We are a small volunteer workshop that fits people who have lost their fingers but kept a palm and a working wrist. We need a wrist-driven gripping hand that straps to the arm, and we want the first ones on wearers soon.

1. Quantity: 20 a year, each fitted to one wearer.
2. Drive: the wrist alone, with nothing to charge. Count on 25° of bend downward, 5° backward and 2.5 N m in a hard squeeze.
3. Opening and closing the empty hand takes no more than 1 N m.
4. The grip opens to at least 130 mm, so the wearer needn't aim, and holds round things from 15 to 75 mm.
5. It holds 0.2 kg, such as a large orange, for as long as the wrist stays bent.
6. Nothing breaks at a full wrist effort of 6 N m, or when the tip of the open grip is pushed toward the arm with 50 N.
7. Fit: wrists up to 70 mm wide, with the joint about 18 mm below the back of the hand. It reaches no more than 150 mm up the forearm and is no wider than 150 mm over the wrist. No sharp edge faces the skin.
8. Mass: 350 g at most, with straps.
9. The wearer puts it on and takes it off with the other hand.
10. Use is indoors, at 5 to 35 °C, with wiping by a damp cloth.
11. We must be able to replace any broken piece, fasteners included, from our own stock of material. Only the straps may be bought.

The maker is a plastic-printing workshop with a small mill and lathe. It can't make moulds, and one person assembles everything with hand tools.

---

**What the wrist can give**

The wrist offers 30° in all and 2.5 N m. A horn on the forearm brace, 56.5 mm above the wrist axis, turns this into a pull of 2.5 / 0.0565 = 44 N. With the wrist fully bent the lever shortens to 53 mm, and the pull rises to 47 N. A full effort of 6 N m then makes 113 N. The fingers need 23.4 mm of pull to go from wide open to fully curled round a 33 mm object. A 40 mm horn would need 23.4 / 40 rad = 34° for that, more than the wearer has. A longer horn would cost grip force. With 56.5 mm, about 24° is enough.

**A rod that pulls and pushes**

A cord from horn to fingers would be lighter, but it can't open them. A return spring would have to beat the fingers' drag, up to 15 N at the slider, and the wearer would lose that from every 47 N squeeze. A rigid pushrod, 73.5 mm between pins, closes the hand when the wrist bends and opens it when the wrist straightens.

The rod draws a 13.1 mm round slider through a 13.5 mm bore in the claw base. The horn's pin stays within 2 mm of the slider's axis, so the rod's side force is only 47 × 2 / 73.5 = 1.3 N. One finger gripping alone adds more: at 17° of wrist its inner link leans 43° and presses the slider sideways with 46 × tan 43° = 43 N. At a friction of 0.3 that costs at most 13 N of the pull, so a plain bore still slides. Travel is 23.4 mm. It ends forward when the rod's nose meets the hub, and backward when the slider's head does.

**Three fingers that can hook and pinch**

Two opposed fingers would let an orange roll out sideways. Three at 120° centre it.

A one-piece finger loses on range. Fixed at 82° between its two parts, it hooks well round fruit but closes only to 33 mm, and the brief asks for 15 mm. Fixed at 104°, its tips meet, but it barely hooks. So each finger is a linkage. An inner link runs from slider to fingertip, an outer link from claw base to fingertip, and the knuckle between outer link and fingertip moves from 104° down to a stop at 82°. The inner link is a 25 mm wide paddle, which bears on the object while the tip curls round it.

This leaves each finger one freedom too many. Drag in the outer link's two joints settles it. The claw joint slips at 2 N pulled at the knuckle (2 N × 54 mm = 0.1 N m), and the knuckle at 0.17 N m, so the claw joint moves first. When the hand opens fully, each outer link lands on a stop at 62° from the axis, and the last of the stroke uncurls the knuckle for the next grip.

**Force at the tips**

Take a 60 mm ball, no drag left, and the knuckle on its stop. The finger is then one rigid lever. At 17° of wrist the horn's lever is about 54 mm, so a hard squeeze gives each finger 15.5 N. This acts on an effective lever of 20.5 mm, against a tip 91 mm ahead of the claw pivot: 15.5 × 20.5 / 91 = 3.5 N. Pin friction takes perhaps a fifth. Three bare tips with a friction of 0.3 then hold 3 × 2.8 × 0.3 = 2.5 N, against 2.0 N for 0.2 kg. That is a thin margin. A fruit caged by the fingers doesn't depend on it.

**One pivot, used sixteen times**

Fasteners have to come from the workshop's own material, so I use one printed bolt everywhere: M8, 21.6 mm under the head. Each pivot is a 5 mm tongue in a fork. The bolt is plain through the tongue, screws into the second cheek and is jammed there by a low nut. Every pin is therefore in double shear. At the wrist, 57 N a side over two sections of at least 37 mm² is under 0.8 MPa.

Free forks have a 5.6 mm gap. The six dragging ones have 5.2 mm, and the bolt draws their cheeks in. Two more bolts hold the claw base to the hand plate, threaded straight into the plate, so no nut lies against the hand.

**Fitting the arm**

The brace is an arched saddle about 8 mm thick that ends 125 mm behind the wrist axis. Its two wrist forks leave 79 mm clear between the bolts' ends. The hand plate sits on the back of the hand, its underside 17.5 mm above the wrist axis, with an arm down each side. Its outer edges toward the hand are rounded to at least 2 mm. Three bought hook-and-loop tapes, 22 mm wide, run through 30 mm slots and close on themselves. They are cut to length at fitting. A tape leaves 8 mm of its slot bare, where a square mouth would meet the skin. So the mouths toward the skin are rounded all the way round, to 0.8 mm on the brace and 2 mm on the hand plate.

**Printing, then cutting where it matters**

There are eleven printed shapes at 20 sets a year, so filament printing in PLA suits them all. Layers set the build directions. The slider lies down and the pushrod stands on its edge, so the strands follow the pull. The claw base lies on its side, so they run along its rails and cheeks. The brace and claw base get a thick skin.

Printed surfaces are too uneven for pivots and drag. Pivot holes are drilled, threads are chased, and the friction faces are skimmed on the mill. Any square edge that still faces the skin, such as the short one at the foot of the horn, is filed round by hand before fitting.

The weakest section of the rod and slider is the slider's tail beside its pin hole, about 21 mm². At 113 N it sees 5 MPa.

**Assembly and service**

1. Bolt the hand plate into the brace's wrist forks, then the pushrod into the horn, and thread the straps.
2. Bolt the inner links to the slider and the fingertips to the inner links.
3. Bolt the outer links to the claw base, pass the slider through the hub and close the knuckles.
4. Set this head on the hand plate, bolt the rod to the slider, then fit the two rail bolts.
5. Trim the drag with a spring scale.

There are no cables or hoses. Any piece comes off by undoing its bolts.

**Check against the brief**

1. 20 a year: met, as no moulds are needed.
2. Wrist drive: met. It uses 4° backward and about 20° downward, even at the slider's last stop.
3. Empty stroke: to be tested. As the hand starts to open with its knuckles still curled from a grip, the three claw joints, at 0.1 N m each, turn about 2.7° for each degree of wrist and take 0.8 N m before pin friction.
4. Opening: met, 149 mm. Holding: met by geometry from 33 to 75 mm. From 15 to 33 mm it depends on the knuckle's drag, so it is to be tested.
5. 0.2 kg: to be tested. A caged orange should be safe; at the very tips the margin is thin. The wearer has to keep the wrist bent, as there is no latch.
6. 6 N m: to be tested. The rod and slider are lightly stressed, but the thin outer ledge that stops each outer link at 13° has little to spare: I estimate that it bears 1.2 N m, against 1 N m from one finger hooked alone. 50 N on an open tip: to be tested, and the weakest spot. I estimate 260 N on the outer link's stop, over 10.7 mm², which is 24 MPa against about 25 MPa that I allow across printed layers. Both are too close to release on estimates: first the outer link's heel must bear on a larger area, and the outer ledge, 1.2 mm thick at its lip, must grow thicker.
7. Fit: sizes met, with 79 mm clear at the wrist, 125 mm up the forearm and 129 mm over the bolt heads. The wrist nuts face the skin, so their rims are rounded. No sharp edge: met, as the strap slots' mouths toward the skin are rounded all the way round, and any edge still square there is filed before fitting. Comfort is to be tested.
8. Mass: about 250 g estimated, to be weighed.
9. One-handed fitting: to be tested.
10. Indoor use: met, as PLA stands 35 °C and a damp cloth. It softens not far above 50 °C, so the hand mustn't lie in a hot car.
11. Replacement: met. Only the tapes are bought.

The drag stays an open point. PLA creeps and wears, so the six joints need trimming from time to time. Large objects are held without it, but those under 33 mm aren't. How long a trim lasts must be found before release, and the workshop must be asked whether it can retrim that often.

design.py (build123d, millimetres) builds the pieces and their assembly, and ends with product, the parts list, where each made piece names the folder of its shop programs. Its other words: bodies: what moves as one, the first standing still; joins: how the copies of a body hold; joints: a tree, each at 0 in the pose drawn; holds_by: the pair that keeps a setting, or hand, or load; stops: copies that meet at the end of a range; loops: pins that close a linkage; order: each copy with the way it comes from, and how far; show: about six seconds of the product at work; stands: false if it is held, hung or bolted down; mounted: what a wall, door or bench holds; in_place: wound, tied or threaded where it sits; yearly: how many are made in a year; spec: the ratings, loads, sizes and flows of such a product; tools: tool points with their payload.

FILE: design.py
"""Wrist-driven prosthetic gripper with three jointed fingers, printed in PLA down to its bolts.

Bending the wrist pulls a pushrod back; the pushrod draws a slider through the claw base, and the slider closes the fingers.
"""

import functools
import math

from build123d import *


# Pivots, as (x, z). The head's frame has x along the slider, toward the elbow, and its origin on the back of the claw base.
WRIST_HEIGHT = 35.3  # wrist axis above the lowest finger
WRIST = (84.5, -54.5)  # wrist axis, in the head's frame
HORN_PIVOT = (1, 56.5)  # from the wrist axis, on the brace
PUSHROD = 73.5
SLIDER = 55  # from the tail's hole to the lugs' holes
LUG_RADIUS = 17
CLAW_PIVOT = (-33, 43.5)
INNER_LINK = 76.5
OUTER_LINK = 54
TIP_LEVER = 23.5
FINGERS = (0, 120, 240)  # top, near, far

FLEXION, FLEXION_RANGE = 14, (-4, 19.3)  # the head below the line of the brace, from the slider's stop until the empty fingertips meet
SPREAD = (34, 32, 18)  # each outer link from the slider's axis
SPREAD_STOPS = (13, 62)  # an outer link's heel meets its claw. Opening the hand fully against the wider stop uncurls what the last grip has curled
CURL_STOP = 82  # between outer link and fingertip lever: the knuckle's tooth lands, and the finger is one rigid lever, whatever its drag

# Fits
THREAD, PITCH = 8, 1.25  # M8, ISO form: printed with its piece and then chased clean
CORE = 6.9
NUT_FORM = (7.34, 30)  # pitch diameter and flank angle of every inside thread: M8-6H
BOLT_FORM = (7.48, 33)  # likewise of a bolt as printed, with flanks that don't droop; chasing takes it to M8-6g
PIVOT_HOLE = 8.4  # in every tongue, drilled to size after printing
# Every pivot bolt is screwed into the second cheek of its fork, and its nut is a lock nut, jammed on that cheek with padded pliers (0.4 N m, 130 N).
# The bolt then takes 0.3 N m to turn, six times what a tongue rubs on it with in a hard squeeze
PILOT_HOLE = 8.2  # steadies a bolt in its fork or in the hand plate, ahead of the thread
TONGUE, FORK = 5, 17
FORK_GAP = 5.6  # free joints: the bolt's head only just seats
# Both ends of an outer link drag. Their locked bolts are trimmed with the driver until each slips at 2 N: the claw, pulled at the knuckle, at 0.1 N m,
# and the knuckle, pulled at the pad's end, at 0.17 N m. So the claw moves first. The drag fades with wear and is trimmed again;
# with none left, the fingers still close to 33 mm on their knuckle stops, and a hard squeeze pinches a 60 mm ball with about 3 N a tip.
FRICTION_GAP = 5.2  # slot and tongue are skimmed, and run free until the bolt draws the cheeks in: 100 N at a claw, 50 N at a knuckle
LEAD_IN = 0.5
EDGE = 0.8

# Bolt and nut
HEAD_D, HEAD_H, HEAD_UNDERCUT = 15, 3.6, 1.2
BOLT_LENGTH, THREAD_LENGTH = 21.6, 10  # the plain shank reaches through the tongue into the second cheek
PILOT_END = BOLT_LENGTH - THREAD_LENGTH + 1  # under the head: a tapped hole's thread starts clear of the bolt's run-out
DRIVE_SLOT, DRIVE_DEPTH, DRIVE_FLOOR, DRIVE_COVE, LOBE_CORNER = 4.2, 2.4, 10, 1, 1.5
TIMING_NOTCH = (2, 2, 1)  # under one lobe: it lets the bolt into the lathe's jaws one way only
NUT_D, NUT_H, NUT_RIM = 14, 4, 1.5  # a low nut: 200 N shear its three turns with 4 MPa
# The angles at which the bolts' slots come to stand, each on its fork
WRIST_TURN, TAIL_TURN, CLAW_TURNS, LUG_TURN, MIDDLE_TURN, KNUCKLE_TURN = 25, 5, (0, 150, 70), 100, 95, 163

# Straps. A loop is half of the tape's inner face, as (y, z, radius); an edge is its front edge, as (x, z, radius);
# a lap is the box (y0, y1, z0, z1) in which its end lies hooked on.
TAPE_W, TAPE_T = 22, 1.5
STRAP_SLOT, STRAP_GAP = 30, 3
WRIST_LOOP = [(28.3, 25, 4), (35, -5, 22), (17, -23, 28)]
WRIST_EDGE = [(42, 40, 0), (38.5, 2, 120), (31, -30, 0)]
WRIST_LAP = (-8, 40, -40, -8)
FOREARM_LOOP = [(20, 28.9, 4), (36, 12, 25), (36, -13, 25), (18, -27, 25)]
FOREARM_EDGE = [(88, 40, 0), (80, 2, 120), (68.5, -35, 0)]
FOREARM_LAP = (-50, 0, -40, -1)
PALM_LOOP = [(28.1, -29.2, 2), (47, -50, 14), (24, -68, 25)]
PALM_EDGE = [(11.5, -20, 0), (12.5, -36, 60), (21, -75, 0)]
PALM_LAP = (-20, 50, -80, -40)

# Forearm brace, from the wrist axis
BRACE_END = 125
SADDLE_TOP = (37.5, 24, 38)  # apex, slope, radius of the crown
SADDLE_UNDER = (28.6, 24, 32)
WING_UNDER = (18.3, 12, 32)  # flatter toward the ears
ROOF_HALF = 75  # these sections, before the saddle is trimmed to its plan
SADDLE_PLAN = [(23.5, 60, 0), (33.5, 29, 12), (72, 27.5, 40), (90, 19.5, 60), (BRACE_END, 13, 0)]  # x, half width, radius
SADDLE_NOSE = [(4.5, 4), (19.5, 25.3), (46, 34.5)]
SADDLE_EDGE, NOSE_EDGE = 3.5, 3
WRIST_Y = 52  # the middle of each wrist fork: an ear outside the hand plate's arm, and a cheek inside it
EAR_Y, EAR_T, EAR_R = WRIST_Y + FORK_GAP / 2, (FORK - FORK_GAP) / 2, 9.2
EAR_BOSS = 0.5  # round, under the bolt's head
WRIST_CHEEK = [(0, -EAR_R, 0), (7, -EAR_R, 12), (23, 8, 0), (23, 11, 0)]  # up to the wing
EAR = [(0, -EAR_R, 0), (15, -EAR_R, 3), (18, 0.5, 10), (25.3, 7.5, 3), (25.3, 11, 1), (9.5, 11, 3), (6.5, EAR_R, 3), (0, EAR_R, 0)]
HORN_R = 9
HORN_BACK = [(40, 54), (62, 31)]
HORN_THROAT = [(14.5, 41.5), (19.3, 22)]
HORN_SLOT = 12  # behind the pivot
HORN_POCKET = [(20.7, 61.3, 4.5), (38, 52.3, 40), (53.5, 37.5, 4), (20.5, 32, 4.5)]
POCKET_DEPTH = 4
BRACE_SLOTS = [(52, 13), (97, 8)]  # middle of each pair, and its distance from the centre line
CREST_X, CREST_SIZE, CREST_TOP = 75.5, (19, 8), 35

# Hand plate, in the head's frame
PLATE_X = (1.5, 57.5)
PLATE_HALF, PLATE_TOP, PLATE_UNDER = 28, -11, -37
PLATE_CORNER, PLATE_EAVE = 2.5, 4
TROUGH_Z, TROUGH_R = -12, 11  # under the slider, between the rails
PALM_SLOT = (25, -27.8)  # middle of its mouth
PALM_BAR = 6
SOCKET_DEPTH = 20  # of the rail bolts' holes
SHOULDER_X, SHOULDER_TOP = 38.5, -32.5
ARM_T, ARM_R, ARM_EDGE = 8, 10, 2.8
ARM_Y = WRIST_Y + TONGUE / 2 - ARM_T
ARM_FOOT, ARM_CORNER = (41.5, -50), 4.5
ARM_BACK = [(52, SHOULDER_TOP), (72, -35.7)]
ARM_BELLY = [(54, ARM_FOOT[1]), (67, -52.3)]
ARCH_R, CROTCH_R = 18, 18  # inside the arms, seen from the front and from above
SHOULDER_BLEND = 9.5  # from the top of each arm up the side of the block
BLEND_PLAN = [(40.5, 30, 0), (43.5, 41, 0), (55.5, 41, 0)]
SKIN_EDGE = 2  # on every edge that faces the hand

# Claw base
HUB_T, HUB_BLEND = 14, 35
CLAW_R, CLAW_KNEE, CLAW_HEEL, CLAW_THROAT = 8, -17.5, 31.5, 13
CLAW_SLOT = 11  # behind the pivot
LEDGE_X, LEDGE_Z, LEDGE_T = 8, 5.5, 1.2  # the two stops on the floor of each slot: their lips, from the pivot, and the outer lip's thickness
SHAFT_D, BORE_D = 13.1, 13.5
RAIL_LENGTH, RAIL_W, RAIL_T, RAIL_CORNER = 57.5, 15, 6.5, 2.5
RAIL_RADIUS, RAIL_PITCH, RAIL_HOLES = 25, 14.5, 3
RAIL_TOP = -7.7  # the pushrod's bolt goes in over it

# Slider and pushrod
LUG_R, LUG_FLOOR, LUG_BLEND, LUG_EDGE = 9.5, 5.5, 6, 2.2
SHAFT_FLAT = 5  # from the axis, on the far side: the print's supports stand under it, clear of what slides
SHAFT_BLEND = 1  # into the head; the lead-in of the hub's bore takes it
ROD_H, ROD_BLEND = 13, (9.5, 18)
ROD_NOSE, ROD_CORNER = 8, 5  # both cheeks butt on the hub and end the opening stroke, with the bolt's head and its nut clear
TAIL_SHOULDER, TAIL_END, ROD_SLOT = 8.6, 8.5, 9.3  # before and behind the tail's hole
ROD_EYE_R = 8  # inside the horn

# Fingers
EYE_R, MIDDLE_SLOT, KNUCKLE_SLOT = 9.5, 12, 13
LAND_X, LAND_Z, LAND_T = 9.9, 1, 3  # the knuckle stop on the floor of that slot: its lip and its underside, from the pivot, and its thickness
TOOTH = [(8, LAND_Z, 0), (12.2, LAND_Z, 0), (11.6, -3.8, 0), (6, -6.5, 0)]  # on the fingertip's end eye, as it lies under the land
OUTER_H, OUTER_NECK, OUTER_BLEND = 9.6, 15, (14, 21)
OUTER_EYE_R = 8
HEEL_R, HEEL_W = 12, 4  # heel and tooth are thinner than their eyes, so that they don't rub
HEEL_POCKET = HEEL_R + 0.5  # between a claw's ledges, behind the pivot
INNER_FORK, INNER_EYE_R = 16, 9
PADDLE_W, PADDLE_T, PADDLE_FACE = 25, 5, -10
PADDLE_X, PADDLE_RAKE = (14, 64), 28
BLADE_ROOT, BLADE_WAIST = [(-13, 17.5, 0), (-13, 10, 0)], -6
PAD_SIDE = [(2.5, 11.2, 0), (2.5, 14, 0), (-13, 17.9, 12), (-22, 17.2, 30), (-59, 10.1, 0), (-59, 2.8, 0)]
PAD_END, PAD_EDGE = (-57, 3.1), 1.2
PAD_NECK = [(2, TONGUE / 2 - 0.1, 0), (-11, 5, 3)]  # the blade flares into the pad, over the inner link's fork
PAD_PLAN = [*PAD_NECK, (-11, 11, 2.5), (-22, 11.5, 30), (PAD_END[0], 5.5, 4)]

UPWARD, DOWNWARD = (Align.CENTER, Align.CENTER, Align.MIN), (Align.CENTER, Align.CENTER, Align.MAX)
AROUND = [Rot(finger, 0, 0) for finger in FINGERS]


def bearing(a, b):
    return math.degrees(math.atan2(b[1] - a[1], b[0] - a[0]))


def polar(a, r, angle):
    return a[0] + r * math.cos(math.radians(angle)), a[1] + r * math.sin(math.radians(angle))


def meet(a, ra, b, rb):
    """The point ra from a and rb from b that lies left of the line from a to b."""
    d = math.dist(a, b)
    return polar(a, ra, bearing(a, b) + math.degrees(math.acos((ra**2 + d**2 - rb**2) / (2 * ra * d))))


def tan(degrees):
    return math.tan(math.radians(degrees))


def rounded(corners):
    """A face through corners (u, v, radius)."""
    with BuildSketch() as outline:
        with BuildLine():
            Polyline(*[corner[:2] for corner in corners], close=True)
        make_face()
        for u, v, radius in corners:
            if radius:
                fillet(outline.vertices().sort_by_distance((u, v, 0))[0], radius)
    return outline.face()


def both_sides(half):
    """Corners (x, half width, radius) and their mirror image about the x axis."""
    return half + [(x, -y, r) for x, y, r in reversed(half)]


def left_and_right(half):
    """Corners (y, z, radius) and their mirror image about the centre plane."""
    return half + [(-y, z, r) for y, z, r in reversed(half) if y]


def roof(apex, slope, crown):
    """Section of a gable with a round crown, wider than the brace."""
    return rounded(left_and_right([(0, apex, crown), (ROOF_HALF, apex - ROOF_HALF * tan(slope), 0), (ROOF_HALF, -2 * EAR_R, 0)]))


def star(reach, blend):
    """Section of three arms as wide as a fork, with hollow flanks between them."""
    with BuildSketch() as arms:
        with PolarLocations(reach / 2, len(FINGERS), start_angle=90):
            Rectangle(reach, FORK)
        fillet(arms.vertices().sort_by_distance((0, 0, 0))[:3], blend)
    return arms.sketch


def fork_plan(start, blend, end):
    """Plan of a link that narrows from a fork to a tongue."""
    wide, narrow = (blend[0] + share * (blend[1] - blend[0]) for share in (0.3, 0.7))
    return rounded(both_sides([(start, FORK / 2, 0), (wide, FORK / 2, 3.5), (narrow, TONGUE / 2, 3.5), (end, TONGUE / 2, 0)]))


def rim(faces):
    """The edges round a patch of faces."""
    return [e for f in faces for e in f.edges() if sum(e.is_same(o) for g in faces for o in g.edges()) == 1]


def creases(part):
    """The edges at which two faces don't run into each other smoothly."""
    pairs = [(e, [f.normal_at(e @ 0.5) for f in part.faces() if any(e.is_same(o) for o in f.edges())]) for e in part.edges()]
    return [e for e, normals in pairs if normals[0].get_angle(normals[-1]) > 5]


def cheeks(part, half):
    """The two flat faces at that distance from the centre plane."""
    return [f for f in part.faces().filter_by(Plane.XZ) if abs(abs(f.center().Y) - half) < 0.01]


def flanks(part):
    """The faces of a star that run along its axis: the arms' cheeks and the hollows between them."""
    flat = [f for turn in AROUND for f in part.faces().filter_by(turn * Plane.XZ)]
    return flat + [f for f in part.faces().filter_by(GeomType.CYLINDER) if f.axis_of_rotation.is_parallel(Axis.X)]


def pivot_bore(x, z, width, d=PIVOT_HOLE):
    """A hole along y through a wall of that width, with a lead-in at each mouth."""
    r, half = d / 2, width / 2
    with BuildPart() as bore:
        with BuildSketch():
            add(rounded(both_sides([(0, half + 1, 0), (r + LEAD_IN + 1, half + 1, 0), (r, half - LEAD_IN, 0)])))
        revolve(axis=Axis.Y)
    return Pos(x, 0, z) * bore.part


def fork_mouth(x, z, eye, gap, facing=180):
    """The lead-in round the nose of a fork whose cheeks have the radius eye."""
    with BuildPart() as mouth:
        with BuildSketch():
            add(rounded(both_sides([(eye - LEAD_IN - 0.2, gap / 2 - 0.2, 0), (eye + LEAD_IN, gap / 2 + 2 * LEAD_IN, 0)])))
        revolve(axis=Axis.Y, revolution_arc=160)
    return Pos(x, 0, z) * Rot(0, -facing - 80, 0) * mouth.part


@functools.cache
def thread_groove(inside):
    """One turn of the groove of a nut (inside) or a bolt. It starts on +x at z = 0."""
    pitch_d, flank = NUT_FORM if inside else BOLT_FORM
    root, mouth = (THREAD / 2 + 0.04, CORE / 2 - 0.04) if inside else (CORE / 2, THREAD / 2 + 0.04)
    with BuildPart() as groove:
        with BuildSketch(Plane.XZ):
            add(rounded(both_sides([(r, PITCH / 4 + way * abs(r - pitch_d / 2) * tan(flank), 0) for r, way in ((root, -1), (mouth, 1))])))
        sweep(path=Edge.make_helix(PITCH, PITCH, THREAD / 2), is_frenet=True)
    return groove.part


def thread_turns(low, high, phase=0):
    """The places of a groove's turns that start between two heights, a whole number of pitches from phase."""
    return [Pos(0, 0, phase + k * PITCH) for k in range(math.ceil((low - phase) / PITCH), math.floor((high - phase) / PITCH) + 1)]


def rail_place(finger):
    """A rail continues a lower claw arm: x runs rearward along its middle, and z up through its holes."""
    return Rot(finger, 0, 0) * Pos(0, 0, RAIL_RADIUS) * Rot(-90 if finger < 180 else 90, 0, 0)


def rail_seat(finger):
    """The place of the bolt in a rail's front hole."""
    return rail_place(finger) * Pos(RAIL_PITCH, 0, RAIL_T / 2) * Rot(0, 0, 90)


def seat(frame, pin, y, slot=0):
    """The place of a bolt whose head bears on the face at y of a pivot; slot is the angle at which it came to stand."""
    return frame * Pos(pin[0], y, pin[1]) * Rot(-90 if y > 0 else 90, 0, 0) * Rot(0, 0, slot)


@functools.cache
def bolt_socket(mouth, floor):
    """The room for a bolt between two depths under its head: lead-in, pilot, thread and a pointed floor"""
    r, core, step = PILOT_HOLE / 2, CORE / 2, -PILOT_END
    with BuildPart() as socket:
        with BuildSketch(Plane.XZ):
            add(rounded([(0, 1 - mouth, 0), (r + LEAD_IN + 1, 1 - mouth, 0), (r, -mouth - LEAD_IN, 0), (r, step, 0),
                         (core, step + core - r, 0), (core, -floor, 0), (0, -floor - 0.3 * CORE, 0)]))
        revolve(axis=Axis.Z)
        for turn in thread_turns(3 - floor, step):
            add(turn * thread_groove(True))
    return socket.part


def fork_bore(place):
    """The way of a bolt through a fork: plain in the first cheek, threaded right through the second"""
    return place * bolt_socket(0, FORK + EAR_BOSS + 4 * PITCH)


# Where the bolts' heads bear, each in the frame of the piece that it is screwed into
WRIST_SEATS = [seat(Pos(), (0, 0), side * (WRIST_Y + FORK / 2 + EAR_BOSS), WRIST_TURN) for side in (-1, 1)]
HORN_SEAT = seat(Pos(), HORN_PIVOT, -FORK / 2)
TAIL_SEAT = seat(Pos(), (0, 0), -FORK / 2, TAIL_TURN)
CLAW_SEATS = [seat(turn, CLAW_PIVOT, FORK / 2, slot) for turn, slot in zip(AROUND, CLAW_TURNS)]
LUG_SEATS = [seat(turn, (0, LUG_RADIUS), FORK / 2, LUG_TURN) for turn in AROUND]
MIDDLE_SEAT = seat(Pos(), (0, 0), INNER_FORK / 2, MIDDLE_TURN)
KNUCKLE_SEAT, FAR_KNUCKLE_SEAT = (seat(Pos(), (0, 0), side * FORK / 2, KNUCKLE_TURN) for side in (1, -1))


def make_forearm_brace():
    """The origin is on the wrist axis."""
    with BuildPart() as horn:
        with BuildSketch(Plane.XZ):
            with BuildLine():
                top, nose, under = (polar(HORN_PIVOT, HORN_R, angle) for angle in (92, 180, 270))
                ThreePointArc(top, nose, under)
                ThreePointArc(under, *HORN_THROAT)
                Polyline(HORN_THROAT[1], (HORN_BACK[1][0], HORN_THROAT[1][1]), HORN_BACK[1])
                ThreePointArc(top, *HORN_BACK)
            make_face()
        extrude(amount=FORK / 2, both=True)
        with BuildSketch(Plane.XZ.offset(FORK / 2), Plane.XZ.offset(POCKET_DEPTH - FORK / 2)):
            add(rounded(HORN_POCKET))
        extrude(amount=-POCKET_DEPTH, mode=Mode.SUBTRACT)
        fillet(rim(cheeks(horn, FORK / 2)), EDGE)
        fillet(rim(cheeks(horn, FORK / 2 - POCKET_DEPTH)), EDGE)
        with BuildSketch(Plane.XZ):
            with Locations(HORN_PIVOT):
                Rectangle(2 * HORN_SLOT, 4 * HORN_R)
                Rectangle(2 * HORN_R, 4 * HORN_R, align=(Align.MAX, Align.CENTER))
        extrude(amount=FORK_GAP / 2, both=True, mode=Mode.SUBTRACT)
        add(fork_mouth(*HORN_PIVOT, HORN_R, FORK_GAP), mode=Mode.SUBTRACT)
        with BuildSketch(Plane.YZ):
            add(roof(*SADDLE_UNDER))
        extrude(amount=BRACE_END, mode=Mode.SUBTRACT)

    with BuildPart() as ear:
        with BuildSketch(Plane.XZ):
            add(rounded(EAR))
            Circle(EAR_R)
        extrude(amount=EAR_T / 2, both=True)
        fillet(rim(cheeks(ear, EAR_T / 2)), 0.6)
        with BuildSketch(Plane.XZ.offset(-EAR_T / 2)):
            Circle(EAR_R - EDGE)
        extrude(amount=-EAR_BOSS)

    # The inner cheek of a wrist fork puts the bolt in double shear and takes its thread and its nut
    with BuildPart() as cheek:
        with BuildSketch(Plane.XZ):
            add(rounded(WRIST_CHEEK + EAR[-3:]))
            Circle(EAR_R)
        extrude(amount=EAR_T / 2, both=True)
        fillet(rim(cheeks(cheek, EAR_T / 2)), 1.2)

    with BuildPart() as brace:
        # Saddle: a shallow gable whose nose curves down to the ears
        with BuildSketch(Plane.YZ):
            add(roof(*SADDLE_TOP))
        extrude(amount=BRACE_END)
        with BuildSketch():
            add(rounded(both_sides([(0, SADDLE_PLAN[0][1], 0), *SADDLE_PLAN])))
        extrude(amount=SADDLE_TOP[0], both=True, mode=Mode.INTERSECT)
        upper = [f for f in brace.faces() if f.normal_at().Z > 0.5]
        fillet([e for e in rim(upper) if SADDLE_PLAN[0][0] - 1 < e.center().X < BRACE_END - 1], SADDLE_EDGE)
        with BuildSketch(Plane.XZ):
            with BuildLine():
                ThreePointArc(*SADDLE_NOSE)
                Polyline(SADDLE_NOSE[2], (BRACE_END + 1, SADDLE_NOSE[2][1]), (BRACE_END + 1, SADDLE_NOSE[0][1]), SADDLE_NOSE[0])
            make_face()
        extrude(amount=EAR_Y + EAR_T, both=True, mode=Mode.INTERSECT)
        nose = brace.faces().filter_by(GeomType.CYLINDER).filter_by(lambda f: f.axis_of_rotation.is_parallel(Axis.Y))
        fillet([e for e in rim(nose) if e.center().Z > EAR_R], NOSE_EDGE)
        with BuildSketch(Plane.YZ):
            add([roof(*SADDLE_UNDER), roof(*WING_UNDER)])
        extrude(amount=BRACE_END, mode=Mode.SUBTRACT)
        with BuildSketch():
            with Locations(*[(x, side * y) for x, y in BRACE_SLOTS for side in (1, -1)]):
                RectangleRounded(STRAP_SLOT, STRAP_GAP, 1)
        extrude(amount=SADDLE_TOP[0], mode=Mode.SUBTRACT)
        # No sharp edge toward the skin, the mouths of the strap slots included
        lower = [f for f in brace.faces() if f.normal_at().Z < -0.5]
        fillet([e for e in rim(lower) if abs(e.center().Y) < EAR_Y and e.center().X < BRACE_END - 1], EDGE)
        fillet(brace.faces().sort_by(Axis.X)[-1].edges(), 0.7)
        # Room for the ends of the hand plate's arms
        with BuildSketch(Plane.XZ):
            Circle(ARM_R + EDGE)
        extrude(amount=EAR_Y + 1, both=True, mode=Mode.SUBTRACT)
        fork = [Pos(0, WRIST_Y + side * (FORK - EAR_T) / 2, 0) * half.part for side, half in ((1, ear), (-1, cheek))]
        add([*fork, *[half.mirror(Plane.XZ) for half in fork], horn.part])
        # Low crest between the straps
        with BuildSketch(Plane.XY.offset(CREST_TOP)):
            with Locations((CREST_X, 0)):
                SlotOverall(*CREST_SIZE)
        extrude(amount=-SADDLE_EDGE)
        fillet(brace.edges().filter_by_position(Axis.Z, CREST_TOP - 0.001, CREST_TOP + 0.001).filter_by(Plane.XY), EDGE)
        for place in (*WRIST_SEATS, HORN_SEAT):
            add(fork_bore(place), mode=Mode.SUBTRACT)
    return brace.part


def make_hand_plate():
    """Drawn in the head's frame."""
    slope = FINGERS[1] - 90
    apex = -RAIL_T / 2 / math.cos(math.radians(slope))
    outside, beyond = ARM_Y + ARM_T, WRIST[0] + 2 * ARM_R

    with BuildPart() as arms:
        # Both arms and the arch between them
        with BuildSketch(Plane.XZ) as side:
            with BuildLine():
                back, end, belly = (polar(WRIST, ARM_R, angle) for angle in (53, -45, -135))
                Polyline(ARM_BACK[0], (SHOULDER_X, SHOULDER_TOP), ARM_FOOT, ARM_BELLY[0])
                Spline(*ARM_BACK, back, tangents=[(1, 0), polar((0, 0), 1, bearing(WRIST, back) - 90)])
                ThreePointArc(back, end, belly)
                Spline(*ARM_BELLY, belly, tangents=[(1, 0), polar((0, 0), 1, bearing(WRIST, belly) + 90)])
            make_face()
            fillet(side.vertices().sort_by(Axis.X)[:2], ARM_CORNER)
        extrude(amount=outside, both=True)
        fillet(rim(cheeks(arms, outside)), ARM_EDGE)
        with BuildSketch(Plane.YZ):
            add(rounded(left_and_right([(ARM_Y, PLATE_UNDER, ARCH_R), (ARM_Y, -beyond, 0)])))
        extrude(amount=beyond, mode=Mode.SUBTRACT)
        # Each arm thins to a tongue for its wrist fork
        with BuildSketch():
            add(rounded(both_sides([(PLATE_X[1], outside - TONGUE, CROTCH_R), (beyond, outside - TONGUE, 0)])))
        extrude(amount=-beyond, mode=Mode.SUBTRACT)
        # No sharp edge toward the skin, and the arch is flush with the block's underside
        fillet(creases(arms), SKIN_EDGE)

    with BuildPart() as blend:
        with BuildSketch(Plane.YZ):
            flank, top = PLATE_HALF - 0.1, SHOULDER_TOP - 0.2
            foot = flank + SHOULDER_BLEND + 0.5
            add(rounded(left_and_right([(flank, top + SHOULDER_BLEND + 0.5, 0), (flank, top, SHOULDER_BLEND), (foot, top, 0), (foot, top - 2.5, 0)])))
        extrude(amount=PLATE_X[1])
        with BuildSketch():
            add(rounded(both_sides(BLEND_PLAN)))
        extrude(amount=PLATE_UNDER, mode=Mode.INTERSECT)

    # Strap way: in at the side, round a bar and out below
    with BuildPart() as strap_way:
        top, low, bar = PALM_SLOT[1] + STRAP_GAP / 2, PALM_SLOT[1] - STRAP_GAP / 2, PLATE_HALF - PALM_BAR
        with BuildSketch(Plane.YZ.offset(PALM_SLOT[0])):
            way_out = [(bar - STRAP_GAP, PLATE_UNDER, SKIN_EDGE), (bar - STRAP_GAP - 2.5, PLATE_UNDER, 0), (bar - STRAP_GAP - 2.5, PLATE_UNDER - 1, 0),
                       (bar + 2.5, PLATE_UNDER - 1, 0), (bar + 2.5, PLATE_UNDER, 0), (bar, PLATE_UNDER, SKIN_EDGE)]
            add(rounded([(PLATE_HALF + 1, top, 0), (bar - STRAP_GAP, top, 2 + STRAP_GAP), *way_out,
                         (bar, low, 2), (PLATE_HALF, low, 2), (PLATE_HALF, low - 2.5, 0), (PLATE_HALF + 1, low - 2.5, 0)]))
        extrude(amount=STRAP_SLOT, both=True)
        # Its length; the ends of the lower mouth are rounded like the sides
        with BuildSketch(Plane.XZ):
            with Locations((PALM_SLOT[0], 0)):
                add(rounded(left_and_right([(STRAP_SLOT / 2, PLATE_TOP, 0), (STRAP_SLOT / 2, PLATE_UNDER, SKIN_EDGE),
                                            (STRAP_SLOT / 2 + 2.5, PLATE_UNDER, 0), (STRAP_SLOT / 2 + 2.5, PLATE_UNDER - 2, 0)])))
        extrude(amount=2 * PLATE_HALF, both=True, mode=Mode.INTERSECT)

    with BuildPart() as plate:
        # Gabled block that the rails sit on
        with BuildSketch(Plane.YZ.offset(PLATE_X[0])):
            add(rounded(left_and_right([((apex - PLATE_TOP) / tan(slope), PLATE_TOP, PLATE_CORNER),
                                        (PLATE_HALF, apex - PLATE_HALF * tan(slope), PLATE_EAVE), (PLATE_HALF, PLATE_UNDER, PLATE_CORNER)])))
        extrude(amount=PLATE_X[1] - PLATE_X[0])
        fillet(plate.edges().filter_by(Plane.YZ), SKIN_EDGE)
        add(blend.part)
        with BuildSketch(Plane.YZ):
            with Locations((0, TROUGH_Z)):
                Circle(TROUGH_R)
        extrude(amount=PLATE_X[1], mode=Mode.SUBTRACT)
        add(arms.part)
        add([strap_way.part, strap_way.part.mirror(Plane.XZ)], mode=Mode.SUBTRACT)
        for finger in FINGERS[1:]:
            add(rail_seat(finger) * bolt_socket(RAIL_T, RAIL_T + SOCKET_DEPTH), mode=Mode.SUBTRACT)
        with Locations((0, WRIST_Y, 0), (0, -WRIST_Y, 0)):
            add(pivot_bore(*WRIST, TONGUE), mode=Mode.SUBTRACT)
    return plate.part


def make_claw_base():
    """Drawn in the head's frame."""
    x, r = CLAW_PIVOT
    with BuildPart() as hook:
        with BuildSketch(Plane.XZ):
            add(rounded([(0, 0, 0), (0, CLAW_HEEL, CLAW_R / 2), (CLAW_KNEE, r + CLAW_R, CLAW_R), (x, r + CLAW_R, 0),
                         (x, r - CLAW_R, 0), (-HUB_T, r - CLAW_R, CLAW_THROAT), (-HUB_T, 0, 0)]))
            with Locations(CLAW_PIVOT):
                Circle(CLAW_R)
        extrude(amount=HUB_T, both=True)

    # The slot for an outer link; its heel swings between two ledges on the floor. The inner one bears the open finger, and is solid out to the throat
    with BuildPart() as slot:
        with BuildSketch(Plane.XZ):
            with Locations(CLAW_PIVOT):
                add(rounded([(-CLAW_SLOT, 2 * CLAW_R, 0), (CLAW_SLOT, 2 * CLAW_R, 0), (CLAW_SLOT, CLAW_R, 0), (LEDGE_X, LEDGE_Z + LEDGE_T, 0),
                             *both_sides([(LEDGE_X, LEDGE_Z, 0), (HEEL_POCKET, LEDGE_Z, 0)]), (LEDGE_X, -2 * CLAW_R, 0), (-CLAW_SLOT, -2 * CLAW_R, 0)]))
        extrude(amount=FRICTION_GAP / 2, both=True)

    with BuildPart() as claw:
        # Three hooks, trimmed to a star with hollow flanks
        with Locations(*AROUND):
            add(hook.part)
        with BuildSketch(Plane.YZ):
            add(star(2 * r, HUB_BLEND))
        extrude(amount=2 * r, both=True, mode=Mode.INTERSECT)
        fillet(rim(flanks(claw)), EDGE)
        with Locations(*AROUND):
            add(slot.part, mode=Mode.SUBTRACT)
            add(fork_mouth(x, r, CLAW_R, FRICTION_GAP), mode=Mode.SUBTRACT)
        add(Pos(-HUB_T / 2, 0, 0) * Rot(0, 0, 90) * pivot_bore(0, 0, HUB_T, BORE_D), mode=Mode.SUBTRACT)

    with BuildPart() as rail:
        with BuildSketch():
            add(rounded(both_sides([(-HUB_T / 2, RAIL_W / 2, 0), (RAIL_LENGTH, RAIL_W / 2, RAIL_CORNER)])))
        extrude(amount=RAIL_T / 2, both=True)
        fillet(rail.edges().filter_by(Plane.XY), EDGE)
        with Locations(*[(RAIL_PITCH * (k + 1), 0, RAIL_T / 2) for k in range(RAIL_HOLES)]):
            CounterSinkHole(PIVOT_HOLE / 2, PIVOT_HOLE / 2 + LEAD_IN, counter_sink_angle=90)

    with BuildPart() as base:
        with Locations(*[rail_place(finger) for finger in FINGERS[1:]]):
            add(rail.part)
        split(bisect_by=Plane.XY.offset(RAIL_TOP), keep=Keep.BOTTOM)
        add(claw.part)
        for place in CLAW_SEATS:
            add(fork_bore(place), mode=Mode.SUBTRACT)
    return base.part


def make_slider():
    """The origin is on the axis, level with the lugs' holes."""
    with BuildPart() as lug:
        with BuildSketch(Plane.XZ):
            Rectangle(2 * LUG_R, LUG_RADIUS, align=(Align.CENTER, Align.MIN))
            with Locations((0, LUG_RADIUS)):
                Circle(LUG_R)
        extrude(amount=FORK / 2 + 2, both=True)

    with BuildPart() as head:
        with Locations(*AROUND):
            add(lug.part)
        with BuildSketch(Plane.YZ):
            add(star(2 * LUG_RADIUS, LUG_BLEND))
        extrude(amount=2 * LUG_R, both=True, mode=Mode.INTERSECT)
        fillet(rim(flanks(head)), LUG_EDGE)
        with Locations(*AROUND):
            with Locations((0, 0, LUG_FLOOR)):
                Box(4 * LUG_R, FORK_GAP, 4 * LUG_R, align=UPWARD, mode=Mode.SUBTRACT)
            add(fork_mouth(0, LUG_RADIUS, LUG_R, FORK_GAP, facing=90), mode=Mode.SUBTRACT)

    with BuildPart() as slider:
        with BuildSketch(Plane.YZ.offset(LUG_R - 1)):
            Circle(SHAFT_D / 2)
        extrude(amount=SLIDER + TAIL_END - LUG_R + 1)
        # The tail is a round-ended tongue for the pushrod's fork
        with BuildSketch(Plane.XZ):
            with Locations((SLIDER + TAIL_END - ROD_H / 2, 0)):
                Rectangle(ROD_H, 2 * ROD_H, align=(Align.MIN, Align.CENTER))
                Circle(ROD_H / 2 - 0.1, mode=Mode.SUBTRACT)
        extrude(amount=SHAFT_D, both=True, mode=Mode.SUBTRACT)
        with Locations(*[(SLIDER - TAIL_SHOULDER, side * (TONGUE + SHAFT_D) / 2, 0) for side in (1, -1)]):
            Box(2 * ROD_H, SHAFT_D, 2 * SHAFT_D, align=(Align.MIN, Align.CENTER, Align.CENTER), mode=Mode.SUBTRACT)
        with Locations((LUG_R + 2, SHAFT_FLAT, 0)):
            Box(SLIDER, SHAFT_D, SHAFT_D, align=(Align.MIN, Align.MIN, Align.CENTER), mode=Mode.SUBTRACT)
        add(pivot_bore(SLIDER, 0, TONGUE), mode=Mode.SUBTRACT)
        add(head.part)
        with BuildSketch():
            root = SHAFT_D / 2 + SHAFT_BLEND
            add(rounded([(LUG_R - 1, 0, 0), (LUG_R - 1, root + 0.1, 0), (LUG_R, root + 0.1, 0), (LUG_R, SHAFT_D / 2, SHAFT_BLEND), (LUG_R + 2, SHAFT_D / 2, 0), (LUG_R + 2, 0, 0)]))
        revolve(axis=Axis.X)
        for place in LUG_SEATS:
            add(fork_bore(place), mode=Mode.SUBTRACT)
    return slider.part


def make_pushrod():
    """The origin is in the fork's hole."""
    with BuildPart() as rod:
        with BuildSketch(Plane.XZ):
            add(rounded(both_sides([(-ROD_NOSE, ROD_H / 2, ROD_CORNER), (PUSHROD, ROD_H / 2, 0)])))
            with Locations((PUSHROD, 0)):
                Circle(ROD_EYE_R)
        extrude(amount=FORK, both=True)
        # The fork's shoulders are round about its hole
        with BuildSketch():
            add(fork_plan(0, ROD_BLEND, PUSHROD + ROD_H))
        revolve(axis=Axis.Y, mode=Mode.INTERSECT)
        Box(2 * ROD_SLOT, FORK_GAP, 2 * ROD_H, mode=Mode.SUBTRACT)
        add(fork_mouth(0, 0, ROD_NOSE, FORK_GAP), mode=Mode.SUBTRACT)
        add(pivot_bore(PUSHROD, 0, TONGUE), mode=Mode.SUBTRACT)
        add(fork_bore(TAIL_SEAT), mode=Mode.SUBTRACT)
    return rod.part


def outer_link_for(bolt):
    """An outer link whose knuckle bolt has that place. The origin is in the fork's hole."""
    with BuildPart() as link:
        with BuildSketch(Plane.XZ):
            add(rounded(both_sides([(*polar((0, 0), EYE_R, 70), 0), (OUTER_NECK, OUTER_H / 2, 12), (OUTER_LINK, OUTER_H / 2, 0)])))
            Circle(EYE_R)
            with Locations((OUTER_LINK, 0)):
                Circle(OUTER_EYE_R)
        extrude(amount=FORK, both=True)
        with BuildSketch():
            add(fork_plan(-2 * EYE_R, OUTER_BLEND, OUTER_LINK + EYE_R))
        extrude(amount=2 * EYE_R, both=True, mode=Mode.INTERSECT)
        # The slot; the land on its floor stops the fingertip's tooth
        with BuildSketch(Plane.XZ):
            Rectangle(2 * KNUCKLE_SLOT, 4 * EYE_R)
            with Locations((LAND_X, LAND_Z)):
                Rectangle(KNUCKLE_SLOT, LAND_T, align=Align.MIN, mode=Mode.SUBTRACT)
        extrude(amount=FRICTION_GAP / 2, both=True, mode=Mode.SUBTRACT)
        # The heel: each flank lies flat on a ledge of the claw at one end of the spread
        with BuildSketch(Plane.XZ):
            with Locations((OUTER_LINK, 0)):
                Circle(HEEL_R)
            for spread, side in zip(SPREAD_STOPS, (-1, 1)):
                with Locations(Pos(OUTER_LINK, 0) * Rot(0, 0, spread) * Pos(0, side * (HEEL_R - LEDGE_Z))):
                    Rectangle(2 * HEEL_R, 2 * HEEL_R, align=(Align.MIN, Align.CENTER), mode=Mode.INTERSECT)
        extrude(amount=HEEL_W / 2, both=True)
        add(fork_mouth(0, 0, EYE_R, FRICTION_GAP), mode=Mode.SUBTRACT)
        add(pivot_bore(OUTER_LINK, 0, TONGUE), mode=Mode.SUBTRACT)
        add(fork_bore(bolt), mode=Mode.SUBTRACT)
    return link.part


def make_outer_link():
    return outer_link_for(KNUCKLE_SEAT)


def make_far_outer_link():
    """The far knuckle's bolt goes in from the other side, so the other cheek has the thread."""
    return outer_link_for(FAR_KNUCKLE_SEAT)


def make_inner_link():
    """The origin is in the fork's hole; the flat face that grips looks toward -z."""
    back, end, half = PADDLE_FACE + PADDLE_T, INNER_LINK + INNER_EYE_R, PADDLE_W / 2
    with BuildPart() as link:
        with BuildSketch(Plane.XZ):
            add(rounded([(-EYE_R, 0, 0), (-EYE_R, PADDLE_FACE, EYE_R), (end, PADDLE_FACE, INNER_EYE_R), (end, 0, 0),
                         (*polar((INNER_LINK, 0), INNER_EYE_R, 135), 0), (PADDLE_X[1] - PADDLE_T, back, 12), (EYE_R, back, 4), (EYE_R, 0, 0)]))
            Circle(EYE_R)
            with Locations((INNER_LINK, 0)):
                Circle(INNER_EYE_R)
        extrude(amount=PADDLE_W, both=True)
        # Fork and paddle
        with BuildSketch():
            add(rounded(both_sides([(-2 * EYE_R, INNER_FORK / 2, 0), (PADDLE_X[0] - 1, INNER_FORK / 2, 1), (PADDLE_X[0], half, 3), (end + 1, half, 0)])))
            Rectangle(2 * MIDDLE_SLOT, FORK_GAP, mode=Mode.SUBTRACT)
        extrude(amount=2 * EYE_R, both=True, mode=Mode.INTERSECT)
        # Raked shoulders down to the tongue
        with BuildSketch(Plane.XY.offset(PADDLE_FACE)):
            add(rounded(both_sides([(-2 * EYE_R, half + 0.2, 0), (PADDLE_X[1], half + 0.2, 6), (PADDLE_X[1] + 1.5, TONGUE / 2, 3), (end + PADDLE_W, TONGUE / 2, 0)])))
        extrude(amount=PADDLE_W, both=True, dir=(-tan(PADDLE_RAKE), 0, 1), mode=Mode.INTERSECT)
        add(fork_mouth(0, 0, EYE_R, FORK_GAP, facing=95), mode=Mode.SUBTRACT)
        add(pivot_bore(INNER_LINK, 0, TONGUE), mode=Mode.SUBTRACT)
        add(fork_bore(MIDDLE_SEAT), mode=Mode.SUBTRACT)
    return link.part


def make_fingertip():
    """The origin is in the middle hole; the end hole lies along +x."""
    middle, end = (0, 0), (TIP_LEVER, 0)
    with BuildPart() as pad:
        with BuildSketch(Plane.XZ):
            add(rounded(PAD_SIDE))
        extrude(amount=PADDLE_W, both=True)
        with BuildSketch():
            add(rounded(both_sides(PAD_PLAN)))
        extrude(amount=PADDLE_W, mode=Mode.INTERSECT)
        sides = [f for f in pad.faces() if abs(f.normal_at().Z) < 0.1]
        fillet(rim(sides), PAD_EDGE)

    with BuildPart() as tip:
        with BuildSketch(Plane.XZ):
            add(rounded([(*polar(end, EYE_R, 76), 0), *BLADE_ROOT, (*polar(middle, EYE_R, 200), 0),
                         (*polar(middle, EYE_R, -70), 0), (TIP_LEVER / 2, BLADE_WAIST, 12), (*polar(end, EYE_R, -110), 0)]))
            with Locations(middle, end):
                Circle(EYE_R)
        extrude(amount=TONGUE / 2, both=True)
        # The tooth lies flat under the outer link's land at the fullest curl
        with BuildSketch(Plane.XZ):
            with Locations(Pos(*end) * Rot(0, 0, 180 + CURL_STOP)):
                add(rounded(TOOTH))
        extrude(amount=HEEL_W / 2, both=True)
        add(pad.part)
        add([pivot_bore(*middle, TONGUE), pivot_bore(*end, TONGUE)], mode=Mode.SUBTRACT)
    return tip.part


def make_bolt():
    """The origin is under the head; the shank points to -z, and its plain part is the pivot's axle."""
    with BuildPart() as bolt:
        with BuildSketch() as lobes:
            Circle(HEAD_D / 2)
            Rectangle(2 * HEAD_D, DRIVE_SLOT, mode=Mode.SUBTRACT)
            fillet(lobes.vertices(), LOBE_CORNER)
        extrude(amount=HEAD_H)
        chamfer(bolt.edges().group_by(Axis.Z)[-1], 0.3)
        Cone(HEAD_D / 2 - HEAD_UNDERCUT, HEAD_D / 2 - HEAD_UNDERCUT + 2 * HEAD_H, 2 * HEAD_H, align=UPWARD, mode=Mode.INTERSECT)
        # The slot's floor is coved into the lobes
        Cylinder(DRIVE_FLOOR / 2, HEAD_H - DRIVE_DEPTH + DRIVE_COVE, align=UPWARD)
        with BuildSketch(Plane.YZ):
            with Locations((0, HEAD_H)):
                RectangleRounded(DRIVE_SLOT, 2 * DRIVE_DEPTH, DRIVE_COVE)
        extrude(amount=HEAD_D / 2, both=True, mode=Mode.SUBTRACT)
        with Locations((0, HEAD_D / 2 - TIMING_NOTCH[1] + 0.5, 0)):
            Box(*TIMING_NOTCH, align=UPWARD, mode=Mode.SUBTRACT)
        Cylinder(THREAD / 2, BOLT_LENGTH, align=DOWNWARD)
        chamfer(bolt.edges().group_by(Axis.Z)[0], EDGE)
        for turn in thread_turns(-BOLT_LENGTH - PITCH, THREAD_LENGTH - BOLT_LENGTH - PITCH, phase=PITCH / 2):
            add(turn * thread_groove(False), mode=Mode.SUBTRACT)
    return bolt.part


def make_nut():
    """It stands on its bearing face."""
    with BuildPart() as nut:
        Cylinder(NUT_D / 2, NUT_H, align=UPWARD)
        fillet(nut.edges().group_by(Axis.Z)[-1], NUT_RIM)
        Hole(CORE / 2)
        chamfer(nut.faces().sort_by(Axis.Z)[0].inner_wires()[0].edges(), EDGE)
        for turn in thread_turns(-PITCH, NUT_H + PITCH / 2):
            add(turn * thread_groove(True), mode=Mode.SUBTRACT)
    return nut.part


def tape_loop(loop, edge, lap):
    """A strap as it is worn, closed on itself."""
    skin = rounded(left_and_right(loop))
    with BuildPart() as strap:
        with BuildSketch(Plane.YZ):
            offset(skin, 2 * TAPE_T)
            with Locations((lap[0], lap[2])):
                Rectangle(lap[1] - lap[0], lap[3] - lap[2], align=Align.MIN, mode=Mode.INTERSECT)
            add(offset(skin, TAPE_T, mode=Mode.PRIVATE))
            add(skin, mode=Mode.SUBTRACT)
        extrude(amount=BRACE_END)
        with BuildSketch(Plane.XZ):
            add(rounded(edge + [(x + TAPE_W, z, r) for x, z, r in reversed(edge)]))
        extrude(amount=EAR_Y, both=True, mode=Mode.INTERSECT)
    return strap.part


def through_saddle(slot):
    """A strap's way under the brace's middle and up through a slot"""
    y = slot + STRAP_GAP / 2 - 0.1
    under, top = (apex - y * tan(slope) for apex, slope, _ in (SADDLE_UNDER, SADDLE_TOP))
    return [(y, under - TAPE_T + 0.3, 2), (y, top + 0.2, 0.3)]


def make_wrist_strap():
    return tape_loop(through_saddle(BRACE_SLOTS[0][1]) + WRIST_LOOP, WRIST_EDGE, WRIST_LAP)


def make_forearm_strap():
    return tape_loop(through_saddle(BRACE_SLOTS[1][1]) + FOREARM_LOOP, FOREARM_EDGE, FOREARM_LAP)


def make_palm_strap():
    y = PLATE_HALF - PALM_BAR - 0.1
    return tape_loop([(y, PLATE_UNDER - TAPE_T - 0.1, 2), (y, PALM_LOOP[0][1], 2), *PALM_LOOP], PALM_EDGE, PALM_LAP)


def horn_pin(flexion):
    """The horn's pivot in the head's frame."""
    return polar(WRIST, math.hypot(*HORN_PIVOT), bearing((0, 0), HORN_PIVOT) - flexion)


def tail_pin(flexion):
    """The slider's tail pivot in the head's frame: it moves 1 mm for each degree of the wrist."""
    x, z = horn_pin(flexion)
    return x - math.sqrt(PUSHROD**2 - z**2), 0


def link_at(frame, a, b):
    """The place of a link that runs from the pivot a toward the pivot b."""
    return frame * Pos(a[0], 0, a[1]) * Rot(0, -bearing(a, b), 0)


def run_on(bolt, grip):
    """The place of a nut that is screwed on until grip is left between it and the head."""
    return bolt * Pos(0, 0, -grip) * Rot(0, 0, -360 * grip / PITCH) * Rot(180, 0, 0)

BRACE = Pos(0, 0, WRIST_HEIGHT)
HEAD = BRACE * Rot(0, -FLEXION, 0) * Pos(-WRIST[0], 0, -WRIST[1])
ARMS = [HEAD * turn for turn in AROUND]
HORN_PIN, TAIL_PIN = horn_pin(FLEXION), tail_pin(FLEXION)
LUG_PIN = (TAIL_PIN[0] - SLIDER, LUG_RADIUS)
KNUCKLES = [polar(CLAW_PIVOT, OUTER_LINK, 180 - spread) for spread in SPREAD]
MIDDLES = [meet(LUG_PIN, INNER_LINK, knuckle, TIP_LEVER) for knuckle in KNUCKLES]
SLIDE = HEAD * Pos(LUG_PIN[0], 0, 0)
ROD = link_at(HEAD, TAIL_PIN, HORN_PIN)
INNERS = [link_at(arm, middle, LUG_PIN) for arm, middle in zip(ARMS, MIDDLES)]
OUTERS = [link_at(arm, knuckle, CLAW_PIVOT) for arm, knuckle in zip(ARMS, KNUCKLES)]

CLAW_BOLTS = [HEAD * place for place in CLAW_SEATS]
LUG_BOLTS = [SLIDE * place for place in LUG_SEATS]
MIDDLE_BOLTS = [link * MIDDLE_SEAT for link in INNERS]
KNUCKLE_BOLTS = [link * place for link, place in zip(OUTERS, (KNUCKLE_SEAT, KNUCKLE_SEAT, FAR_KNUCKLE_SEAT))]
WRIST_BOLTS = [BRACE * place for place in WRIST_SEATS]
HORN_BOLT, TAIL_BOLT = BRACE * HORN_SEAT, ROD * TAIL_SEAT
RAIL_BOLTS = [HEAD * rail_seat(finger) for finger in FINGERS[1:]]

if __name__ == "__main__":
    inner_link, outer_link, fingertip, bolt, nut = make_inner_link(), make_outer_link(), make_fingertip(), make_bolt(), make_nut()
    assembly = Compound(children=[
        BRACE * make_forearm_brace(),  # Forearm brace-1
        HEAD * make_hand_plate(),  # Hand plate-1
        HEAD * make_claw_base(),  # Claw base-1
        SLIDE * make_slider(),  # Slider-1
        ROD * make_pushrod(),  # Pushrod-1
        *[place * inner_link for place in INNERS],  # Inner link
        *[place * outer_link for place in OUTERS[:2]],  # Outer link
        OUTERS[2] * make_far_outer_link(),  # Far outer link-1
        *[link_at(arm, middle, knuckle) * fingertip for arm, middle, knuckle in zip(ARMS, MIDDLES, KNUCKLES)],  # Fingertip
        *[place * bolt for place in (*CLAW_BOLTS, *WRIST_BOLTS, HORN_BOLT)],  # Blue bolt
        *[place * bolt for place in (*LUG_BOLTS, *MIDDLE_BOLTS, *KNUCKLE_BOLTS, TAIL_BOLT, *RAIL_BOLTS)],  # Black bolt
        *[run_on(place, FORK) * nut for place in CLAW_BOLTS],  # Blue nut
        *[run_on(place, FORK + EAR_BOSS) * nut for place in WRIST_BOLTS],  # Blue nut
        run_on(HORN_BOLT, FORK) * nut,  # Blue nut-6
        *[run_on(place, INNER_FORK) * nut for place in MIDDLE_BOLTS],  # Blue nut
        *[run_on(place, FORK) * nut for place in (*LUG_BOLTS, *KNUCKLE_BOLTS, TAIL_BOLT)],  # Black nut
        BRACE * make_wrist_strap(),  # Wrist strap-1
        BRACE * make_forearm_strap(),  # Forearm strap-1
        HEAD * make_palm_strap(),  # Palm strap-1
    ])


def spot(frame, pin=(0, 0)):
    return [round(v, 4) for v in (frame * Pos(pin[0], 0, pin[1])).position]


def way(frame, x, y, z):
    return [round(v, 6) for v in (frame * Pos(x, y, z)).position - frame.position]


def from_pose(limits, now):
    return [round(limit - now, 2) for limit in limits]


def printed(folder, finish, **more):
    return {"folder": folder, "material": "PLA", "finish": finish, **more}


def thread(male, start, end, place=Pos()):
    return {"male": male, "d": THREAD, "pitch": PITCH, "from": spot(place, (0, start)), "to": spot(place, (0, end))}


def tapped(width, *places):
    """The threads in the second cheeks of forks of that width."""
    return [thread(False, -PILOT_END, -width, place) for place in places]


def put(copy, frame, direction, travel):
    return {"put": [copy], "from": way(frame, *direction), "travel": travel}


def screwed(copy, place, travel):
    return {**put(copy, place, (0, 0, 1), travel), "lead": PITCH, "at": spot(place)}


def bolted(bolt, nut, place):
    return [screwed(bolt, place, BOLT_LENGTH + 2), screwed(nut, run_on(place, FORK), NUT_H + 3)]


def finger_pose(flexion, spread):
    """A finger's curl (between outer link and fingertip lever), its inner link's lean, and its pad's end from the slider's axis."""
    lug, knuckle = (tail_pin(flexion)[0] - SLIDER, LUG_RADIUS), polar(CLAW_PIVOT, OUTER_LINK, 180 - spread)
    middle = meet(lug, INNER_LINK, knuckle, TIP_LEVER)
    tip = polar(middle, math.hypot(*PAD_END), bearing(middle, knuckle) + bearing((0, 0), PAD_END))
    return (bearing(knuckle, CLAW_PIVOT) - bearing(knuckle, middle)) % 360, 180 - bearing(lug, middle) % 360, tip[1]


def finger_joints(k, name):
    """The two joints of the outer link drag, and so choose what moves first; the two of the inner link run free."""
    arm = ARMS[k - 1]
    hinge = {"type": "hinge", "axis": way(arm, 0, 1, 0)}
    curl, lean, _ = finger_pose(FLEXION, SPREAD[k - 1])
    curls, leans, _ = zip(*[finger_pose(flexion, spread) for flexion in FLEXION_RANGE for spread in SPREAD_STOPS])
    return [
        {"name": f"{name} claw", **hinge, "on": "hand", "moves": f"{name} outer link", "at": spot(arm, CLAW_PIVOT),
         "range": from_pose(SPREAD_STOPS, SPREAD[k - 1]), "holds_by": ["Claw base-1", OUTER[k]],
         "after": {"wrist": -5}},
        {"name": f"{name} knuckle", **hinge, "on": f"{name} outer link", "moves": f"{name} fingertip", "at": spot(arm, KNUCKLES[k - 1]),
         "range": from_pose((CURL_STOP, max(curls)), curl), "holds_by": [OUTER[k], f"Fingertip-{k}"]},
        {"name": f"{name} lug", **hinge, "on": "slider", "moves": f"{name} inner link", "at": spot(arm, LUG_PIN),
         "range": from_pose((min(leans), max(leans)), lean)},
    ]


def follow(flexion, curl, ball):
    """The spread that the wrist gives a finger: its knuckle keeps its curl, until a ball of that diameter holds its tip back or its heel meets a stop."""
    low, high = SPREAD_STOPS
    while high - low > 0.001:
        spread = (low + high) / 2
        now, _, tip = finger_pose(flexion, spread)
        low, high = (spread, high) if now > curl or tip < ball / 2 else (low, spread)
    return low


def worked(*strokes):
    moves, flexion, spreads, steps = [], FLEXION, SPREAD, 6
    for goal, ball, seconds in strokes:
        step = (goal - flexion) / steps
        for _ in range(steps):
            spreads = [follow(flexion + step, finger_pose(flexion, spread)[0], ball) for spread in spreads]
            flexion += step
            claws = {f"{name} claw": round(spreads[k - 1] - SPREAD[k - 1], 2) for k, name in EACH}
            moves.append({"move": {"wrist": round(flexion - FLEXION, 2), **claws}, "seconds": seconds / steps, "steady": True})
    return moves


def rod_angle(flexion):
    return flexion + bearing(tail_pin(flexion), horn_pin(flexion))


BLACK, WHITE, GREY, BLUE = "#1c1c1e plastic", "#ece6d2 plastic", "#a3ada6 plastic", "#1e86e0 plastic"
EACH = list(enumerate(("top", "near", "far"), 1))
OUTER = {1: "Outer link-1", 2: "Outer link-2", 3: "Far outer link-1"}
OPEN, SHUT = tail_pin(FLEXION_RANGE[0])[0] - TAIL_PIN[0], -HUB_T - LUG_R - LUG_PIN[0]  # the slider's stops on the two faces of the hub
# Tapes are cut long and trimmed at fitting. Round a large hand the palm strap's way is 260 mm, and the rest is its lap.
STRAPS = {"Palm strap": ("Hand plate-1", 340), "Wrist strap": ("Forearm brace-1", 270), "Forearm strap": ("Forearm brace-1", 300)}
BOLT_THREAD, NUT_THREAD = [thread(True, THREAD_LENGTH - BOLT_LENGTH, -BOLT_LENGTH)], [thread(False, 0, NUT_H)]
SOCKET_THREADS = [thread(False, -PILOT_END, -BOLT_LENGTH - 2 * PITCH, rail_seat(finger)) for finger in FINGERS[1:]]

# The wearer's wrist is the only drive: there is no motor, spring, cable, board or sensor.
product = {
    "name": "Wrist-driven prosthetic gripper",
    "yearly": 20,
    "pieces": {
        "Forearm brace": printed("forearm_brace", BLACK, threads=tapped(FORK + EAR_BOSS, *WRIST_SEATS) + tapped(FORK, HORN_SEAT)),
        "Hand plate": printed("hand_plate", WHITE, threads=SOCKET_THREADS),
        "Claw base": printed("claw_base", BLACK, threads=tapped(FORK, *CLAW_SEATS)),
        "Slider": printed("slider", WHITE, threads=tapped(FORK, *LUG_SEATS)),
        "Pushrod": printed("pushrod", GREY, threads=tapped(FORK, TAIL_SEAT)),
        "Inner link": printed("inner_link", GREY, threads=tapped(INNER_FORK, MIDDLE_SEAT)),
        "Outer link": printed("outer_link", GREY, threads=tapped(FORK, KNUCKLE_SEAT)),
        "Far outer link": printed("far_outer_link", GREY, threads=tapped(FORK, FAR_KNUCKLE_SEAT)),
        "Fingertip": printed("fingertip", BLACK),
        "Blue bolt": printed("bolt", BLUE, threads=BOLT_THREAD),
        "Black bolt": printed("bolt", BLACK, threads=BOLT_THREAD),
        "Blue nut": printed("nut", BLUE, threads=NUT_THREAD),
        "Black nut": printed("nut", BLACK, threads=NUT_THREAD),
        **{name: {"bought": f"double-sided hook-and-loop tape {TAPE_W} x {length}", "material": "fabric", "finish": "#1d1e26 fabric", "grams": 4}
           for name, (_, length) in STRAPS.items()},
    },
    "bodies": {
        "brace": ["Forearm brace-1", "Wrist strap-1", "Forearm strap-1", *[f"Blue {part}-{k}" for part in ("bolt", "nut") for k in (4, 5, 6)]],
        "hand": ["Hand plate-1", "Claw base-1", "Palm strap-1", "Black bolt-11", "Black bolt-12", *[f"Blue {part}-{k}" for part in ("bolt", "nut") for k, _ in EACH]],
        "pushrod": ["Pushrod-1", "Black bolt-10", "Black nut-7"],
        "slider": ["Slider-1", *[f"Black {part}-{k}" for part in ("bolt", "nut") for k, _ in EACH]],
        **{f"{name} inner link": [f"Inner link-{k}", f"Black bolt-{k + 3}", f"Blue nut-{k + 6}"] for k, name in EACH},
        **{f"{name} outer link": [OUTER[k], f"Black bolt-{k + 6}", f"Black nut-{k + 3}"] for k, name in EACH},
        **{f"{name} fingertip": [f"Fingertip-{k}"] for k, name in EACH},
    },
    # A strap isn't knotted: it runs through two slots, round the limb, and is hooked onto itself
    "joins": [[f"{name}-1", carrier, "tie"] for name, (carrier, _) in STRAPS.items()],
    "joints": [
        {"name": "wrist", "type": "hinge", "on": "brace", "moves": "hand", "at": spot(BRACE), "axis": [0, -1, 0],
         "range": from_pose(FLEXION_RANGE, FLEXION), "holds_by": ["Claw base-1", "Outer link-1"]},
        {"name": "horn", "type": "hinge", "on": "brace", "moves": "pushrod", "at": spot(BRACE, HORN_PIVOT), "axis": [0, -1, 0],
         "range": from_pose(map(rod_angle, FLEXION_RANGE), rod_angle(FLEXION))},
        {"name": "slider", "type": "slide", "on": "hand", "moves": "slider", "at": spot(HEAD, (-HUB_T / 2, 0)), "axis": way(HEAD, 1, 0, 0), "range": [OPEN, SHUT]},
        *[joint for k, name in EACH for joint in finger_joints(k, name)],
    ],
    "loops": [
        {"between": ["pushrod", "slider"], "at": spot(HEAD, TAIL_PIN), "axis": [0, 1, 0]},
        *[{"between": [f"{name} inner link", f"{name} fingertip"], "at": spot(ARMS[k - 1], MIDDLES[k - 1]), "axis": way(ARMS[k - 1], 0, 1, 0)} for k, name in EACH],
    ],
    "stops": [
        {"joint": "slider", "at": OPEN, "between": ["Pushrod-1", "Claw base-1"]},
        {"joint": "slider", "at": SHUT, "between": ["Slider-1", "Claw base-1"]},
        *[{"joint": f"{name} claw", "at": stop - SPREAD[k - 1], "between": [OUTER[k], "Claw base-1"]} for k, name in EACH for stop in SPREAD_STOPS],
        *[{"joint": f"{name} knuckle", "at": round(CURL_STOP - finger_pose(FLEXION, SPREAD[k - 1])[0], 2), "between": [f"Fingertip-{k}", OUTER[k]]} for k, name in EACH],
    ],
    "order": [
        {"put": ["Forearm brace-1"]},
        put("Hand plate-1", BRACE, (-1, 0, 0), 40),
        *[step for k, place in zip((4, 5), WRIST_BOLTS) for step in bolted(f"Blue bolt-{k}", f"Blue nut-{k}", place)],
        put("Pushrod-1", BRACE, (0, 0, 1), 30),
        *bolted("Blue bolt-6", "Blue nut-6", HORN_BOLT),
        *[{"put": [f"{name}-1"], "in_place": "threaded"} for name in STRAPS],
        {"group": "fingers", "steps": [
            {"put": ["Slider-1"]},
            *[step for k, _ in EACH for step in (
                put(f"Inner link-{k}", ARMS[k - 1], (0, 0, 1), 30),
                *bolted(f"Black bolt-{k}", f"Black nut-{k}", LUG_BOLTS[k - 1]),
                put(f"Fingertip-{k}", ARMS[k - 1], (-1, 0, 1), 30),
                *bolted(f"Black bolt-{k + 3}", f"Blue nut-{k + 6}", MIDDLE_BOLTS[k - 1]),
            )],
        ]},
        {"group": "head", "steps": [
            {"put": ["Claw base-1"]},
            *[step for k, _ in EACH for step in (
                put(OUTER[k], HEAD, (-1, 0, 0), 25),
                *bolted(f"Blue bolt-{k}", f"Blue nut-{k}", CLAW_BOLTS[k - 1]),
            )],
            put("@fingers", HEAD, (-1, 0, 0), 130),
            *[step for k, _ in EACH for step in bolted(f"Black bolt-{k + 6}", f"Black nut-{k + 3}", KNUCKLE_BOLTS[k - 1])],
        ]},
        put("@head", HEAD, (0, 0, 1), 60),
        # The pushrod's bolt goes in before the rail bolts; with the wrist fully bent it also passes behind their heads
        *bolted("Black bolt-10", "Black nut-7", TAIL_BOLT),
        screwed("Black bolt-11", RAIL_BOLTS[0], BOLT_LENGTH + 2),
        screwed("Black bolt-12", RAIL_BOLTS[1], BOLT_LENGTH + 2),
    ],
    "show": worked((FLEXION_RANGE[0], 0, 1.1), (16.9, 60, 1.5), (FLEXION_RANGE[0], 0, 1.3), (16, 0, 1.5), (8, 0, 0.6)),
    "tools": [{"on": "Claw base-1", "at": spot(HEAD, (-100, 0)), "payload_kg": 0.2}],
    "stands": False,
    "mounted": ["Forearm brace-1"],  # strapped to the wearer's forearm
    "spec": {
        "grams": 250,
        "loads": [{"joint": "wrist", "newton_metres": 2.5}],  # a hard squeeze
    },
}
